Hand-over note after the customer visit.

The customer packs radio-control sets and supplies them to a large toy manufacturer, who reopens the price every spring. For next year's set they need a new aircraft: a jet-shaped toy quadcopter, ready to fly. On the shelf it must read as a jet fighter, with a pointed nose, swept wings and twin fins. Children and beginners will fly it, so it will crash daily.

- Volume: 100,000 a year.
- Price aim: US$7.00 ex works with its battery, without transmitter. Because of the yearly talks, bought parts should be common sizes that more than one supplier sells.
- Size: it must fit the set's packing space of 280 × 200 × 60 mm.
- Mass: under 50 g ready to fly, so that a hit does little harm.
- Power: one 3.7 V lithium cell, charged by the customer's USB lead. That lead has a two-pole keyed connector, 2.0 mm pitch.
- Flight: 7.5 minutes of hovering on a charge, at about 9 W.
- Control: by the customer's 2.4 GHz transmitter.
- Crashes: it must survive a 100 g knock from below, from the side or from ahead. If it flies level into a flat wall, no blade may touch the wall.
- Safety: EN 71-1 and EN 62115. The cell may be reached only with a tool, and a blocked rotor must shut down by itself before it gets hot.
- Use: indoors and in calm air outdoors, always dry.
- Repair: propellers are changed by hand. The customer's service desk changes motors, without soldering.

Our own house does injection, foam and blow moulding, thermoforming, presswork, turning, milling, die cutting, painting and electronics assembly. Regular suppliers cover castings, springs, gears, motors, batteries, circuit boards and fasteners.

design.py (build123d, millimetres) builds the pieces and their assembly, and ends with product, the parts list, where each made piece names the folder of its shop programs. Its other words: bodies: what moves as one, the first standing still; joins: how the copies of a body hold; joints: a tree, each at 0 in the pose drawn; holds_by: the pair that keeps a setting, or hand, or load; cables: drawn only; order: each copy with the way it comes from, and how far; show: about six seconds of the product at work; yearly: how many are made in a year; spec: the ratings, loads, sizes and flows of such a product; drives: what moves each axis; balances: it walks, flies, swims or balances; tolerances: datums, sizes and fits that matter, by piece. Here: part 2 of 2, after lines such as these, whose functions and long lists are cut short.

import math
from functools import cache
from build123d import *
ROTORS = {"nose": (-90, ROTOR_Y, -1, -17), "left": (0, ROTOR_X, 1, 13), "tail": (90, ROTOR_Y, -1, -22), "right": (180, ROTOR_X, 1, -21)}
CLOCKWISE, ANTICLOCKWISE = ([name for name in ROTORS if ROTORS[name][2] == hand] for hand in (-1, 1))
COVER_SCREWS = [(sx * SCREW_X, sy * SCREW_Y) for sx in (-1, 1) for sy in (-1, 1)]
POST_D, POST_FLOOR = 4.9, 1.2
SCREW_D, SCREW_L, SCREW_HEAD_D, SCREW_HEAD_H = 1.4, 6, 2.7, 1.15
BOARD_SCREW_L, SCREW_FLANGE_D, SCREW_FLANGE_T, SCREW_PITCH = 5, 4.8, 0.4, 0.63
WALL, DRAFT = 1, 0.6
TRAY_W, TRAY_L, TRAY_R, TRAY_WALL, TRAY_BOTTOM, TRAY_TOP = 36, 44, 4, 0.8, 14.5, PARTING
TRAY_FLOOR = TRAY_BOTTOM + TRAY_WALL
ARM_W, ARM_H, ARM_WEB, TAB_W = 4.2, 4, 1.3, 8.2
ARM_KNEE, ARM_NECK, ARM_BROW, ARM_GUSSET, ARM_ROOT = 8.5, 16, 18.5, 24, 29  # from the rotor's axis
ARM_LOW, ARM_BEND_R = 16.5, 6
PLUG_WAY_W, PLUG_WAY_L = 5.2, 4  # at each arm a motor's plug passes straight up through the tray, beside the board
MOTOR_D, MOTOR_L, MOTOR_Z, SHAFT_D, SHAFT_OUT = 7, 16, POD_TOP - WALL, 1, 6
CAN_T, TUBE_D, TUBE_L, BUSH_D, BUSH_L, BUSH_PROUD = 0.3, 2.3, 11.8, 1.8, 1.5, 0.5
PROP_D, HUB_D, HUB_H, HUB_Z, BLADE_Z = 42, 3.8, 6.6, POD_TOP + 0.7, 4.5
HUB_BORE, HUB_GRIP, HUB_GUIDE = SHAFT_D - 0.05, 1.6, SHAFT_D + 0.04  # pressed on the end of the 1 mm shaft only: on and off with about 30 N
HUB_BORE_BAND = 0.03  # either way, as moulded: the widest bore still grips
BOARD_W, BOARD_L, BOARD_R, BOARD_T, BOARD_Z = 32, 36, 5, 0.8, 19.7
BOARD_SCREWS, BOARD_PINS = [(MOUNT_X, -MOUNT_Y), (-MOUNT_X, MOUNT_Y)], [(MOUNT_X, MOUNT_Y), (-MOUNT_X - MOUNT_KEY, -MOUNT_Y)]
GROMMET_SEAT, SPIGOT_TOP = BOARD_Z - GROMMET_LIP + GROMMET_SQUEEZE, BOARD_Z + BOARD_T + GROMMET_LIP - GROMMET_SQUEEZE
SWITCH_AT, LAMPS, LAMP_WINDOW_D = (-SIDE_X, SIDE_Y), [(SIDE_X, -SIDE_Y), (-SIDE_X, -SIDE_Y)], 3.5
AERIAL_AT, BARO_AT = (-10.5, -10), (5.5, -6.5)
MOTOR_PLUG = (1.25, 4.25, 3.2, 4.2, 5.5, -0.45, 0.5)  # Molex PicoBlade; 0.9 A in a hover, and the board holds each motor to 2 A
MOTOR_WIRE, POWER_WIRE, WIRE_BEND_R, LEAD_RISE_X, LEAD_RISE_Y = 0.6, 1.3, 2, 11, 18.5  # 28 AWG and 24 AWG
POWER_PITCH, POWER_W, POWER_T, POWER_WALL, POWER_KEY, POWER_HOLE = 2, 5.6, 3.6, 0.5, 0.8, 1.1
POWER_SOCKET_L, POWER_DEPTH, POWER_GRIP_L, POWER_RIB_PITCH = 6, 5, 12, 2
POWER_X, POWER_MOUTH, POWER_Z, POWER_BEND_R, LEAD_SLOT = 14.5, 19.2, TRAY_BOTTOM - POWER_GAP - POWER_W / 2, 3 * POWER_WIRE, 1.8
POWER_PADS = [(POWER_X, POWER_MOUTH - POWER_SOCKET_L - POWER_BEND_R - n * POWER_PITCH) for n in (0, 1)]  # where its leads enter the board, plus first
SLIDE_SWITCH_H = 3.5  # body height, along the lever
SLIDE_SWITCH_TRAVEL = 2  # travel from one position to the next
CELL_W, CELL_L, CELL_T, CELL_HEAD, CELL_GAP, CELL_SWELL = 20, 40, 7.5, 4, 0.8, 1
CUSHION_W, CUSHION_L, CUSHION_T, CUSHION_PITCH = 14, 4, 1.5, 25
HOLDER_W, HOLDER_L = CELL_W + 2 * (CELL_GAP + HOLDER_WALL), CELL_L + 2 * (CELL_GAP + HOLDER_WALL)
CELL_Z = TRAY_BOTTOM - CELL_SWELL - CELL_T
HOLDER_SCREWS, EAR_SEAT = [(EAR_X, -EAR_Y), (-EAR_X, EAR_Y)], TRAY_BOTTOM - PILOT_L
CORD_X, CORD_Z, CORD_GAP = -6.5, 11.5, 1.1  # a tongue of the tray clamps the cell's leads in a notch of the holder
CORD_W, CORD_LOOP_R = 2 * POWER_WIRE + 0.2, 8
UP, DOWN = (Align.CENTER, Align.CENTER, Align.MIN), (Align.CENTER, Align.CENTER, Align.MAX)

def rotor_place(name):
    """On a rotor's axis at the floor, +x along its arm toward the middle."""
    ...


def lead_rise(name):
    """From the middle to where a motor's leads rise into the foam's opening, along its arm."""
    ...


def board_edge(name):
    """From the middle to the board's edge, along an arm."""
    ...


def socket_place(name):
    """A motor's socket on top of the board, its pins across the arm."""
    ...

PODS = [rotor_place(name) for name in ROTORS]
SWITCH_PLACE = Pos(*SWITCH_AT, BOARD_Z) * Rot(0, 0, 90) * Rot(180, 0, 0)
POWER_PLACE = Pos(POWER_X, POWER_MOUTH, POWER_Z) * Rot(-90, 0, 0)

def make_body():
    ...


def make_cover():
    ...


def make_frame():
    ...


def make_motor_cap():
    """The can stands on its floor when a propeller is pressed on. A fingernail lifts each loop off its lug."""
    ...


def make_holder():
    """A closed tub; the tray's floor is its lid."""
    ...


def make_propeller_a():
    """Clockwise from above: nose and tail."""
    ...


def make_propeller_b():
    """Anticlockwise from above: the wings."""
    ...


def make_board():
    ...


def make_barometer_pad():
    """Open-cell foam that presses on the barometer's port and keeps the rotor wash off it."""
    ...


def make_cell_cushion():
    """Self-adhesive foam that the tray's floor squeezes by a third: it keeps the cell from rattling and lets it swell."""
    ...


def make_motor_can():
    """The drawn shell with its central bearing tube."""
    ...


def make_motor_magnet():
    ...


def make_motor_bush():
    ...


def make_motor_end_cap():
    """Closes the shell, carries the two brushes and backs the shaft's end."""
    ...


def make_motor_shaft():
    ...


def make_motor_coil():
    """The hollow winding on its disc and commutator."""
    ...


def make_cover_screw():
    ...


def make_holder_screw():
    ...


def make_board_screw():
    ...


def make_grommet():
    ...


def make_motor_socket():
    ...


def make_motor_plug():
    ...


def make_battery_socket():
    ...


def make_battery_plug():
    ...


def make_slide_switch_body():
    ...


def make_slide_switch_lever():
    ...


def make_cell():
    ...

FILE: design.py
def make_cell_head():
    """The protection board under its tape."""
    with BuildPart() as head:
        with Locations((0, (CELL_L - CELL_HEAD) / 2, 1)):
            Box(CELL_W - 2, CELL_HEAD, CELL_T - 2, align=UP)
        fillet(head.faces().sort_by(Axis.Y)[-1].edges(), 0.5)
    return head.part


# ---------------------------------------------------------------- leads

def way(place, points):
    """Points (x, y, z) with their directions, given at a place, as a cable's way on the airframe."""
    return [["airframe", list((place * Pos(*at)).position), list((place * Pos(*heading)).position - place.position)] for at, heading in points]


def motor_lead(name, side):
    """From the end cap round through the motor cap's slot into the pod's slit, along the arm's channel, through the tray's wall and over into its plug."""
    r, y, pin_y = WIRE_BEND_R, side * MOTOR_WIRE / 2, side * MOTOR_PLUG[0] / 2
    cap, slit, low, high = MOTOR_Z - MOTOR_L, MOTOR_D / 2 + MOTOR_WIRE / 2 + 0.1, ARM_LOW - ARM_WEB - 1, TRAY_TOP - ARM_WEB - 0.5
    rise, plug = ROTORS[name][1] - lead_rise(name), BOARD_Z + BOARD_T + MOTOR_PLUG[4]
    along, up, down, slope = (1, 0, 0), (0, 0, 1), (0, 0, -1), (ARM_BROW - ARM_KNEE, 0, TRAY_TOP - ARM_LOW)
    return way(rotor_place(name), [
        ((slit - 2 * r, y, cap), down), ((slit - r, y, cap - r), along), ((slit, y, cap), up), ((slit, y, low - r), up), ((slit + r, y, low), along),
        (((ARM_KNEE + ARM_BROW) / 2, y, (low + high) / 2 - 0.3), slope), ((ARM_BROW + r + 1, y, high), along), ((rise - r, y, high), along),
        ((rise, y, high + r), up), ((rise, pin_y, plug + 1), up), ((rise + r, pin_y, plug + 1 + r), along), ((rise + 2 * r, pin_y, plug + 1), down),
        ((rise + 2 * r, pin_y, plug), down)])


def battery_lead(side):
    """From the protection board through the cord grip, and in a loop under the tail's arm into the plug; side +1 is plus, the upper pin."""
    start, back = CORD_X + side * POWER_WIRE / 2, POWER_MOUTH + WALL + POWER_GRIP_L
    r, z = CORD_LOOP_R - side * POWER_WIRE / 2, POWER_Z + side * POWER_PITCH / 2
    aft, over, forward = (0, 1, 0), (1, 0, 0), (0, -1, 0)
    return way(Location(), [
        ((start, CELL_L / 2, CORD_Z), aft), ((start, HOLDER_L / 2 + WALL, CORD_Z), aft), ((start, back, z - WALL), aft), ((start + r, back + r, z - WALL), over),
        ((POWER_X - r, back + r, z - WALL), over), ((POWER_X, back, z), forward)])


def socket_lead(n):
    """From the back of the battery socket through the sump and up into the board; 0 is plus."""
    x, y = POWER_PADS[n]
    z, r = POWER_Z + (0.5 - n) * POWER_PITCH, POWER_BEND_R + n * POWER_PITCH
    return way(Location(), [((x, y + r, z), (0, -1, 0)), ((x, y, z + r), (0, 0, 1)), ((x, y, BOARD_Z), (0, 0, 1))])


def aerial():
    """A quarter wave of wire, 31 long, that rises from the board and lies under the cover."""
    x, y = AERIAL_AT
    top = BOARD_Z + BOARD_T
    return way(Location(), [((x, y, top), (0, 0, 1)), ((x + 4, y + 3, top + 7), (1, 1, 0.6)), ((x + 8, y + 9, top + 9), (1, 2, 0)), ((x + 15, y + 21, top + 9), (1, 2, 0))])


if __name__ == "__main__":
    can, magnet, bush, end_cap, shaft, coil = make_motor_can(), make_motor_magnet(), make_motor_bush(), make_motor_end_cap(), make_motor_shaft(), make_motor_coil()
    propeller_a, propeller_b, grommet = make_propeller_a(), make_propeller_b(), make_grommet()
    cover_screw, holder_screw, board_screw, motor_cap = make_cover_screw(), make_holder_screw(), make_board_screw(), make_motor_cap()
    motor_socket, motor_plug, cushion = make_motor_socket(), make_motor_plug(), make_cell_cushion()
    motors, motors_b = ([rotor_place(name) * Pos(0, 0, MOTOR_Z) for name in pair] for pair in (CLOCKWISE, ANTICLOCKWISE))
    hubs = {name: Pos(rotor_place(name).position) * Pos(0, 0, HUB_Z) * Rot(0, 0, ROTORS[name][3]) for name in ROTORS}
    assembly = Compound(children=[
        Location((0, 0, 0)) * make_body(),  # Body-1
        Location((0, 0, 0)) * make_cover(),  # Cover-1
        Location((0, 0, 0)) * make_frame(),  # Frame-1
        Location((0, 0, 0)) * make_holder(),  # Battery holder-1
        *[hubs[name] * propeller_a for name in CLOCKWISE],  # Propeller A
        *[hubs[name] * propeller_b for name in ANTICLOCKWISE],  # Propeller B
        *[place * can for place in motors],  # Motor can
        *[place * magnet for place in motors],  # Motor magnet
        *[place * Pos(0, 0, z) * bush for place in motors for z in (BUSH_PROUD, BUSH_L - TUBE_L)],  # Motor bush
        *[place * end_cap for place in motors],  # Motor end cap
        *[place * shaft for place in motors],  # Motor shaft
        *[place * coil for place in motors],  # Motor coil
        *[place * can for place in motors_b],  # Motor can B
        *[place * magnet for place in motors_b],  # Motor magnet B
        *[place * Pos(0, 0, z) * bush for place in motors_b for z in (BUSH_PROUD, BUSH_L - TUBE_L)],  # Motor bush B
        *[place * end_cap for place in motors_b],  # Motor end cap B
        *[place * shaft for place in motors_b],  # Motor shaft B
        *[place * coil for place in motors_b],  # Motor coil B
        *[place * motor_cap for place in PODS],  # Motor cap
        Location((0, 0, BOARD_Z)) * make_board(),  # Flight board-1
        *[Location((x, y, BOARD_Z)) * grommet for x, y in BOARD_SCREWS + BOARD_PINS],  # Grommet
        Location((*BARO_AT, TRAY_FLOOR)) * make_barometer_pad(),  # Barometer pad-1
        *[socket_place(name) * motor_socket for name in ROTORS],  # Motor socket
        *[socket_place(name) * motor_plug for name in ROTORS],  # Motor plug
        POWER_PLACE * make_battery_socket(),  # Battery socket-1
        POWER_PLACE * make_battery_plug(),  # Battery plug-1
        SWITCH_PLACE * make_slide_switch_body(),  # Power switch-1
        SWITCH_PLACE * make_slide_switch_lever(),  # Power switch lever-1
        Location((0, 0, CELL_Z)) * make_cell(),  # Cell-1
        Location((0, 0, CELL_Z)) * make_cell_head(),  # Cell protection board-1
        *[Location((0, (side * CUSHION_PITCH - CELL_HEAD) / 2, CELL_Z + CELL_T)) * cushion for side in (-1, 1)],  # Cell cushion
        *[Location((x, y, TRAY_TOP + POST_FLOOR)) * cover_screw for x, y in COVER_SCREWS],  # Cover screw
        *[Location((x, y, EAR_SEAT - POST_FLOOR), (180, 0, 0)) * holder_screw for x, y in HOLDER_SCREWS],  # Holder screw
        *[Location((x, y, SPIGOT_TOP)) * board_screw for x, y in BOARD_SCREWS],  # Board screw
    ])

MOTOR = "coreless motor 7 x 16, shaft 1, 3.7 V, 1.7 A, 0.7 ohm, 55000 rpm free"
MOTORS = {"": f"{MOTOR}, clockwise, red and blue leads", " B": f"{MOTOR}, anticlockwise, white and black leads"}  # by the ending of their pieces' names
MOTOR_PARTS = {"can": ("steel, nickel plated", "nickel", 0.95), "magnet": ("neodymium", "nickel", 1.03), "bush": ("sintered bronze", "bronze", 0.02),
               "end cap": ("PA6-GF30", "black plastic", 0.05), "shaft": ("stainless steel 420", "steel", 0.13), "coil": ("copper", "copper", 0.45)}
CELL = "lithium polymer pouch cell 752038, 3.7 V, 350 mAh, 25C, 7.5 x 20 x 40 with protection board that trips at 10 A or by its thermistor"
SWITCH = "slide switch SPDT, 8.5 x 3.7, 2 mm travel, lever 5"
NUMBERED = list(enumerate(ROTORS, 1))
PROPELLERS = {"nose": "Propeller A-1", "tail": "Propeller A-2", "left": "Propeller B-1", "right": "Propeller B-2"}
ABOVE, BELOW = [0, 0, 1], [0, 0, -1]


def motor(part, name):
    """A part of a rotor's motor, by its copy's name."""
    return f"Motor {part}-{CLOCKWISE.index(name) + 1}" if name in CLOCKWISE else f"Motor {part} B-{ANTICLOCKWISE.index(name) + 1}"


def motor_copies(name):
    bush, _, n = motor("bush", name).rpartition("-")
    return [motor(part, name) for part in MOTOR_PARTS if part != "bush"] + [f"{bush}-{2 * int(n) - k}" for k in (1, 0)]


def plug_path(name):
    """From a motor's socket: up, out over the board's edge, and down through the tray's floor."""
    reach = board_edge(name) + PLUG_WAY_L / 2 - math.hypot(*list(socket_place(name).position)[:2])
    return [[0, 0, 5], list((Rot(0, 0, ROTORS[name][0]) * Pos(reach, 0, 0)).position), [0, 0, -35]]


def spin(turns, **more):
    return {f"{name} rotor": ROTORS[name][2] * 360 * (turns + more.get(name, 0)) for name in ROTORS}


product = {
    "name": "Jet-shaped foam toy quadcopter",
    "yearly": 100000,
    "pieces": {
        "Body": {"folder": "body", "material": "foam", "finish": "#565a60 plastic"},
        "Cover": {"folder": "cover", "material": "ABS", "finish": "#26292d plastic"},
        "Frame": {"folder": "frame", "material": "PP", "finish": "black plastic"},
        "Battery holder": {"folder": "battery_holder", "material": "PP", "finish": "black plastic"},
        "Motor cap": {"folder": "motor_cap", "material": "PP", "finish": "black plastic"},
        "Propeller A": {"folder": "propeller_a", "material": "PP", "finish": "#9aa3a8 plastic"},
        "Propeller B": {"folder": "propeller_b", "material": "PP", "finish": "#9aa3a8 plastic"},
        "Flight board": {"folder": "flight_board", "material": "FR4", "finish": "green"},
        "Barometer pad": {"folder": "barometer_pad", "material": "foam", "finish": "black foam"},
        "Cell cushion": {"folder": "cell_cushion", "material": "foam", "finish": "black foam"},
        **{f"Motor {part}{hand}": {"bought": bought, "material": material, "finish": finish, "grams": grams}
           for hand, bought in MOTORS.items() for part, (material, finish, grams) in MOTOR_PARTS.items()},
        "Motor socket": {"bought": "board socket Molex PicoBlade 53047-0210, 2 pins, 1.25 mm", "material": "PA6", "finish": "white plastic", "grams": 0.06},
        "Motor plug": {"bought": "keyed plug Molex PicoBlade 51021-0200, 2 pins, 1.25 mm", "material": "PA6", "finish": "white plastic", "grams": 0.04},
        "Battery socket": {"bought": "socket for a flight battery on two short leads, 2 solid pins, 2.0 mm, 9 A", "material": "PA6", "finish": "white plastic", "grams": 0.15},
        "Battery plug": {"bought": "keyed plug for a flight battery with a ribbed grip, 2 pins, 2.0 mm, 9 A", "material": "PA6", "finish": "white plastic", "grams": 0.4},
        "Power switch": {"bought": SWITCH, "material": "zinc steel", "finish": "zinc steel", "grams": 0.24},
        "Power switch lever": {"bought": SWITCH, "material": "pom", "finish": "black plastic", "grams": 0.04},
        "Cell": {"bought": CELL, "material": "foil pouch, lithium polymer", "finish": "silver foil", "grams": 9.5},
        "Cell protection board": {"bought": CELL, "material": "circuit board under polyimide tape", "finish": "yellow tape", "grams": 0.5},
        "Grommet": {"bought": "silicone damping grommet for a 4 mm hole, 0.8 mm panel", "material": "silicone", "finish": "blue rubber", "grams": 0.06},
        "Cover screw": {"bought": f"TAPPING {SCREW_D}x{SCREW_L}", "finish": "blackened steel"},
        "Holder screw": {"bought": f"TAPPING {SCREW_D}x{SCREW_L}", "finish": "blackened steel"},
        "Board screw": {"bought": f"washer-head tapping screw {SCREW_D} x {BOARD_SCREW_L}, cross recess, flange {SCREW_FLANGE_D}", "material": "steel", "finish": "blackened steel", "grams": 0.14,
                        "threads": [{"male": True, "d": SCREW_D, "pitch": -SCREW_PITCH, "from": [0, 0, 0], "to": [0, 0, -BOARD_SCREW_L]}]},
    },
    "tolerances": {name: {"features": [{"at": [HUB_BORE / 2, 0, MOTOR_Z + SHAFT_OUT - HUB_Z - HUB_GRIP / 2], "size": [-HUB_BORE_BAND, HUB_BORE_BAND]}]}
                   for name in ("Propeller A", "Propeller B")},
    "bodies": {
        "airframe": ["Frame-1"],
        **{f"{name} propeller": [PROPELLERS[name], motor("shaft", name), motor("coil", name)] for name in ROTORS},
        "switch lever": ["Power switch lever-1"],
    },
    "joins": [
        *[[motor("can", name), "Frame-1", "press"] for name in ROTORS],
        *[[f"Motor cap-{n}", "Frame-1", "snap"] for n, _ in NUMBERED],
        *[[PROPELLERS[name], motor("shaft", name), "press"] for name in ROTORS],
        *[[f"Motor socket-{n}", "Flight board-1", "solder"] for n, _ in NUMBERED],
        *[[f"Motor plug-{n}", f"Motor socket-{n}", "press"] for n, _ in NUMBERED],  # plugs are pushed in and pulled out by hand
        *[[f"Grommet-{n}", "Flight board-1", "snap"] for n in range(1, 5)],
        ["Battery socket-1", "Frame-1", "press"],
        ["Battery plug-1", "Battery socket-1", "press"],  # unplugged by hand for each charge
        ["Power switch-1", "Flight board-1", "solder"],
        ["Cell protection board-1", "Cell-1", "solder"],  # by the cell's two tabs, which are not drawn
        *[[f"Cell cushion-{n}", "Cell-1", "glue"] for n in (1, 2)],
    ],
    "joints": [
        *[{"name": f"{name} rotor", "type": "hinge", "on": "airframe", "moves": f"{name} propeller", "at": list((rotor_place(name) * Pos(0, 0, MOTOR_Z)).position),
           "axis": [0, 0, 1]} for name in ROTORS],
        {"name": "power", "type": "slide", "on": "airframe", "moves": "switch lever", "at": [*SWITCH_AT, BOARD_Z - SLIDE_SWITCH_H], "axis": [0, 1, 0],
         "range": [0, SLIDE_SWITCH_TRAVEL], "holds_by": ["Power switch lever-1", "Power switch-1"]},  # off as drawn, on toward the tail
    ],
    # Direct drive, 0.63 mN m an ampere. Hover: about 26,000 rpm, 0.5 mN m, 11 g a rotor. Flat out: 36,000 rpm, 1 mN m, 1.7 A, about 20 g a rotor.
    # The motor reaches its 40,000 rpm at 0.8 mN m, when the propeller is unloaded in a climb.
    "drives": [{"joint": f"{name} rotor", "by": [motor("can", name), motor("shaft", name)], "rated": 0.0005, "peak": 0.001, "speed": 240000, "brake": False} for name in ROTORS],
    "balances": True,
    # VBAT: the cell, 3.7 V, 2.5 A in a hover, 6.8 A flat out and 8 A at the limit, through the battery plug, its socket's leads and J5 to the motors' sockets.
    # +3V0: regulator U5 behind the power switch SW1, 40 mA, for processor U1, inertial sensor U2, radio U3, barometer U4 and the lamps.
    # Nose, left, tail and right motor: MOSFETs Q1 to Q4 (5 A, 20 A in pulses) with flyback diodes, sockets J1 to J4, two leads each. No brakes, no encoders.
    # J1 and J3 take the clockwise motors, J2 and J4 the anticlockwise ones; red or white is plus.
    # Blocked rotor: each MOSFET has a 20 milliohm shunt, which U1 reads on an input of its own (34 mV flat out, about 100 mV stalled).
    # U1 cuts the duty back to hold each motor to 2 A, at the start too, and stops all four after 0.2 s at that limit: the winding warms by under 10 K.
    # Stop: that, the transmitter's button, a lost signal or SW1 takes the drive off the gates, and their pull-downs cut all four motors.
    # Charging: the battery plug is pulled aft and put into the USB charging lead; the cell stays in its holder.
    # The processor's firmware, the transmitter and the charging lead are left out
    "cables": [
        *[{"d": MOTOR_WIRE, "finish": f"{colour} plastic", "through": motor_lead(name, side)}
          for name in ROTORS for side, colour in zip((1, -1), ("red", "blue") if ROTORS[name][2] < 0 else ("white", "black"))],
        *[{"d": POWER_WIRE, "finish": f"{colour} plastic", "through": battery_lead(side)} for side, colour in ((1, "red"), (-1, "black"))],
        *[{"d": POWER_WIRE, "finish": f"{colour} plastic", "through": socket_lead(n)} for n, colour in enumerate(("red", "black"))],
        {"d": MOTOR_WIRE, "finish": "grey plastic", "through": aerial()},
    ],
    "order": [
        {"put": ["Frame-1"]},
        {"put": ["Barometer pad-1"], "from": ABOVE, "travel": 12},
        {"put": ["Battery socket-1"], "from": ABOVE, "travel": 20},  # its two leads stand up, and are soldered once the board is down over them
        {"group": "board", "steps": [
            {"put": ["Flight board-1"]},
            {"put": [f"Motor socket-{n}" for n, _ in NUMBERED], "from": ABOVE, "travel": 8},
            {"put": ["Power switch-1", "Power switch lever-1"], "from": BELOW, "travel": 8},
            {"put": [f"Grommet-{n}" for n in range(1, 5)], "from": ABOVE, "travel": 8},
        ]},
        {"put": ["@board"], "from": ABOVE, "travel": 20},
        {"put": ["Board screw-1", "Board screw-2"], "from": ABOVE, "travel": 12},
        # Each motor comes with its plug: that goes up through the tray and into its socket, the leads are pressed into the arm, and the cap goes over them.
        # A worn motor comes out the other way round, pushed by its shaft.
        *[step for n, name in NUMBERED for step in (
            {"put": motor_copies(name), "from": BELOW, "travel": 30},
            {"put": [f"Motor plug-{n}"], "path": plug_path(name)},
            {"put": [f"Motor cap-{n}"], "from": BELOW, "travel": 25})],
        {"put": ["Body-1"], "from": ABOVE, "travel": 35},
        {"put": ["Cover-1"], "from": ABOVE, "travel": 35},
        {"put": [f"Cover screw-{n}" for n in range(1, 5)], "from": ABOVE, "travel": 40},
        {"put": list(PROPELLERS.values()), "from": ABOVE, "travel": 35},  # against the motor caps
        {"group": "battery", "steps": [
            {"put": ["Battery holder-1"]},
            {"put": ["Cell-1", "Cell protection board-1"], "from": ABOVE, "travel": 15},
            {"put": ["Cell cushion-1", "Cell cushion-2"], "from": ABOVE, "travel": 8},
        ]},
        {"put": ["@battery"], "from": BELOW, "travel": 22},
        {"put": ["Holder screw-1", "Holder screw-2"], "from": BELOW, "travel": 20},
        {"put": ["Battery plug-1"], "from": [0, 1, 0], "travel": 10},
    ],
    "show": [
        {"move": {"power": SLIDE_SWITCH_TRAVEL}, "seconds": 0.5},
        {"light": True, "seconds": 0.5},
        {"move": spin(2), "seconds": 1.2},  # idle
        {"move": spin(8), "seconds": 1.5, "steady": True},  # lift
        {"move": spin(12, tail=2), "seconds": 1.2, "steady": True},  # pitch forward
        {"move": spin(17, tail=2, left=2, right=2), "seconds": 1.4, "steady": True},  # yaw
    ],
    "spec": {
        "grams": 43,
        "size": [177, 250, 53],
        "volts": 3.7,
        "watts": 9,  # in a hover
        "run_hours": 0.125,
        "loads": [  # full thrust, then a landing at 100 g on a motor and on the cell, and the same knock from the side and from ahead
            {"on": PROPELLERS["nose"], "newtons": 0.22, "way": ABOVE},
            *[{"on": motor("can", name), "newtons": 3, "way": BELOW} for name in ("nose", "left")],
            *[{"on": "Cell-1", "newtons": 11, "way": heading} for heading in (BELOW, [-1, 0, 0], [0, -1, 0])],
        ],
    },
}
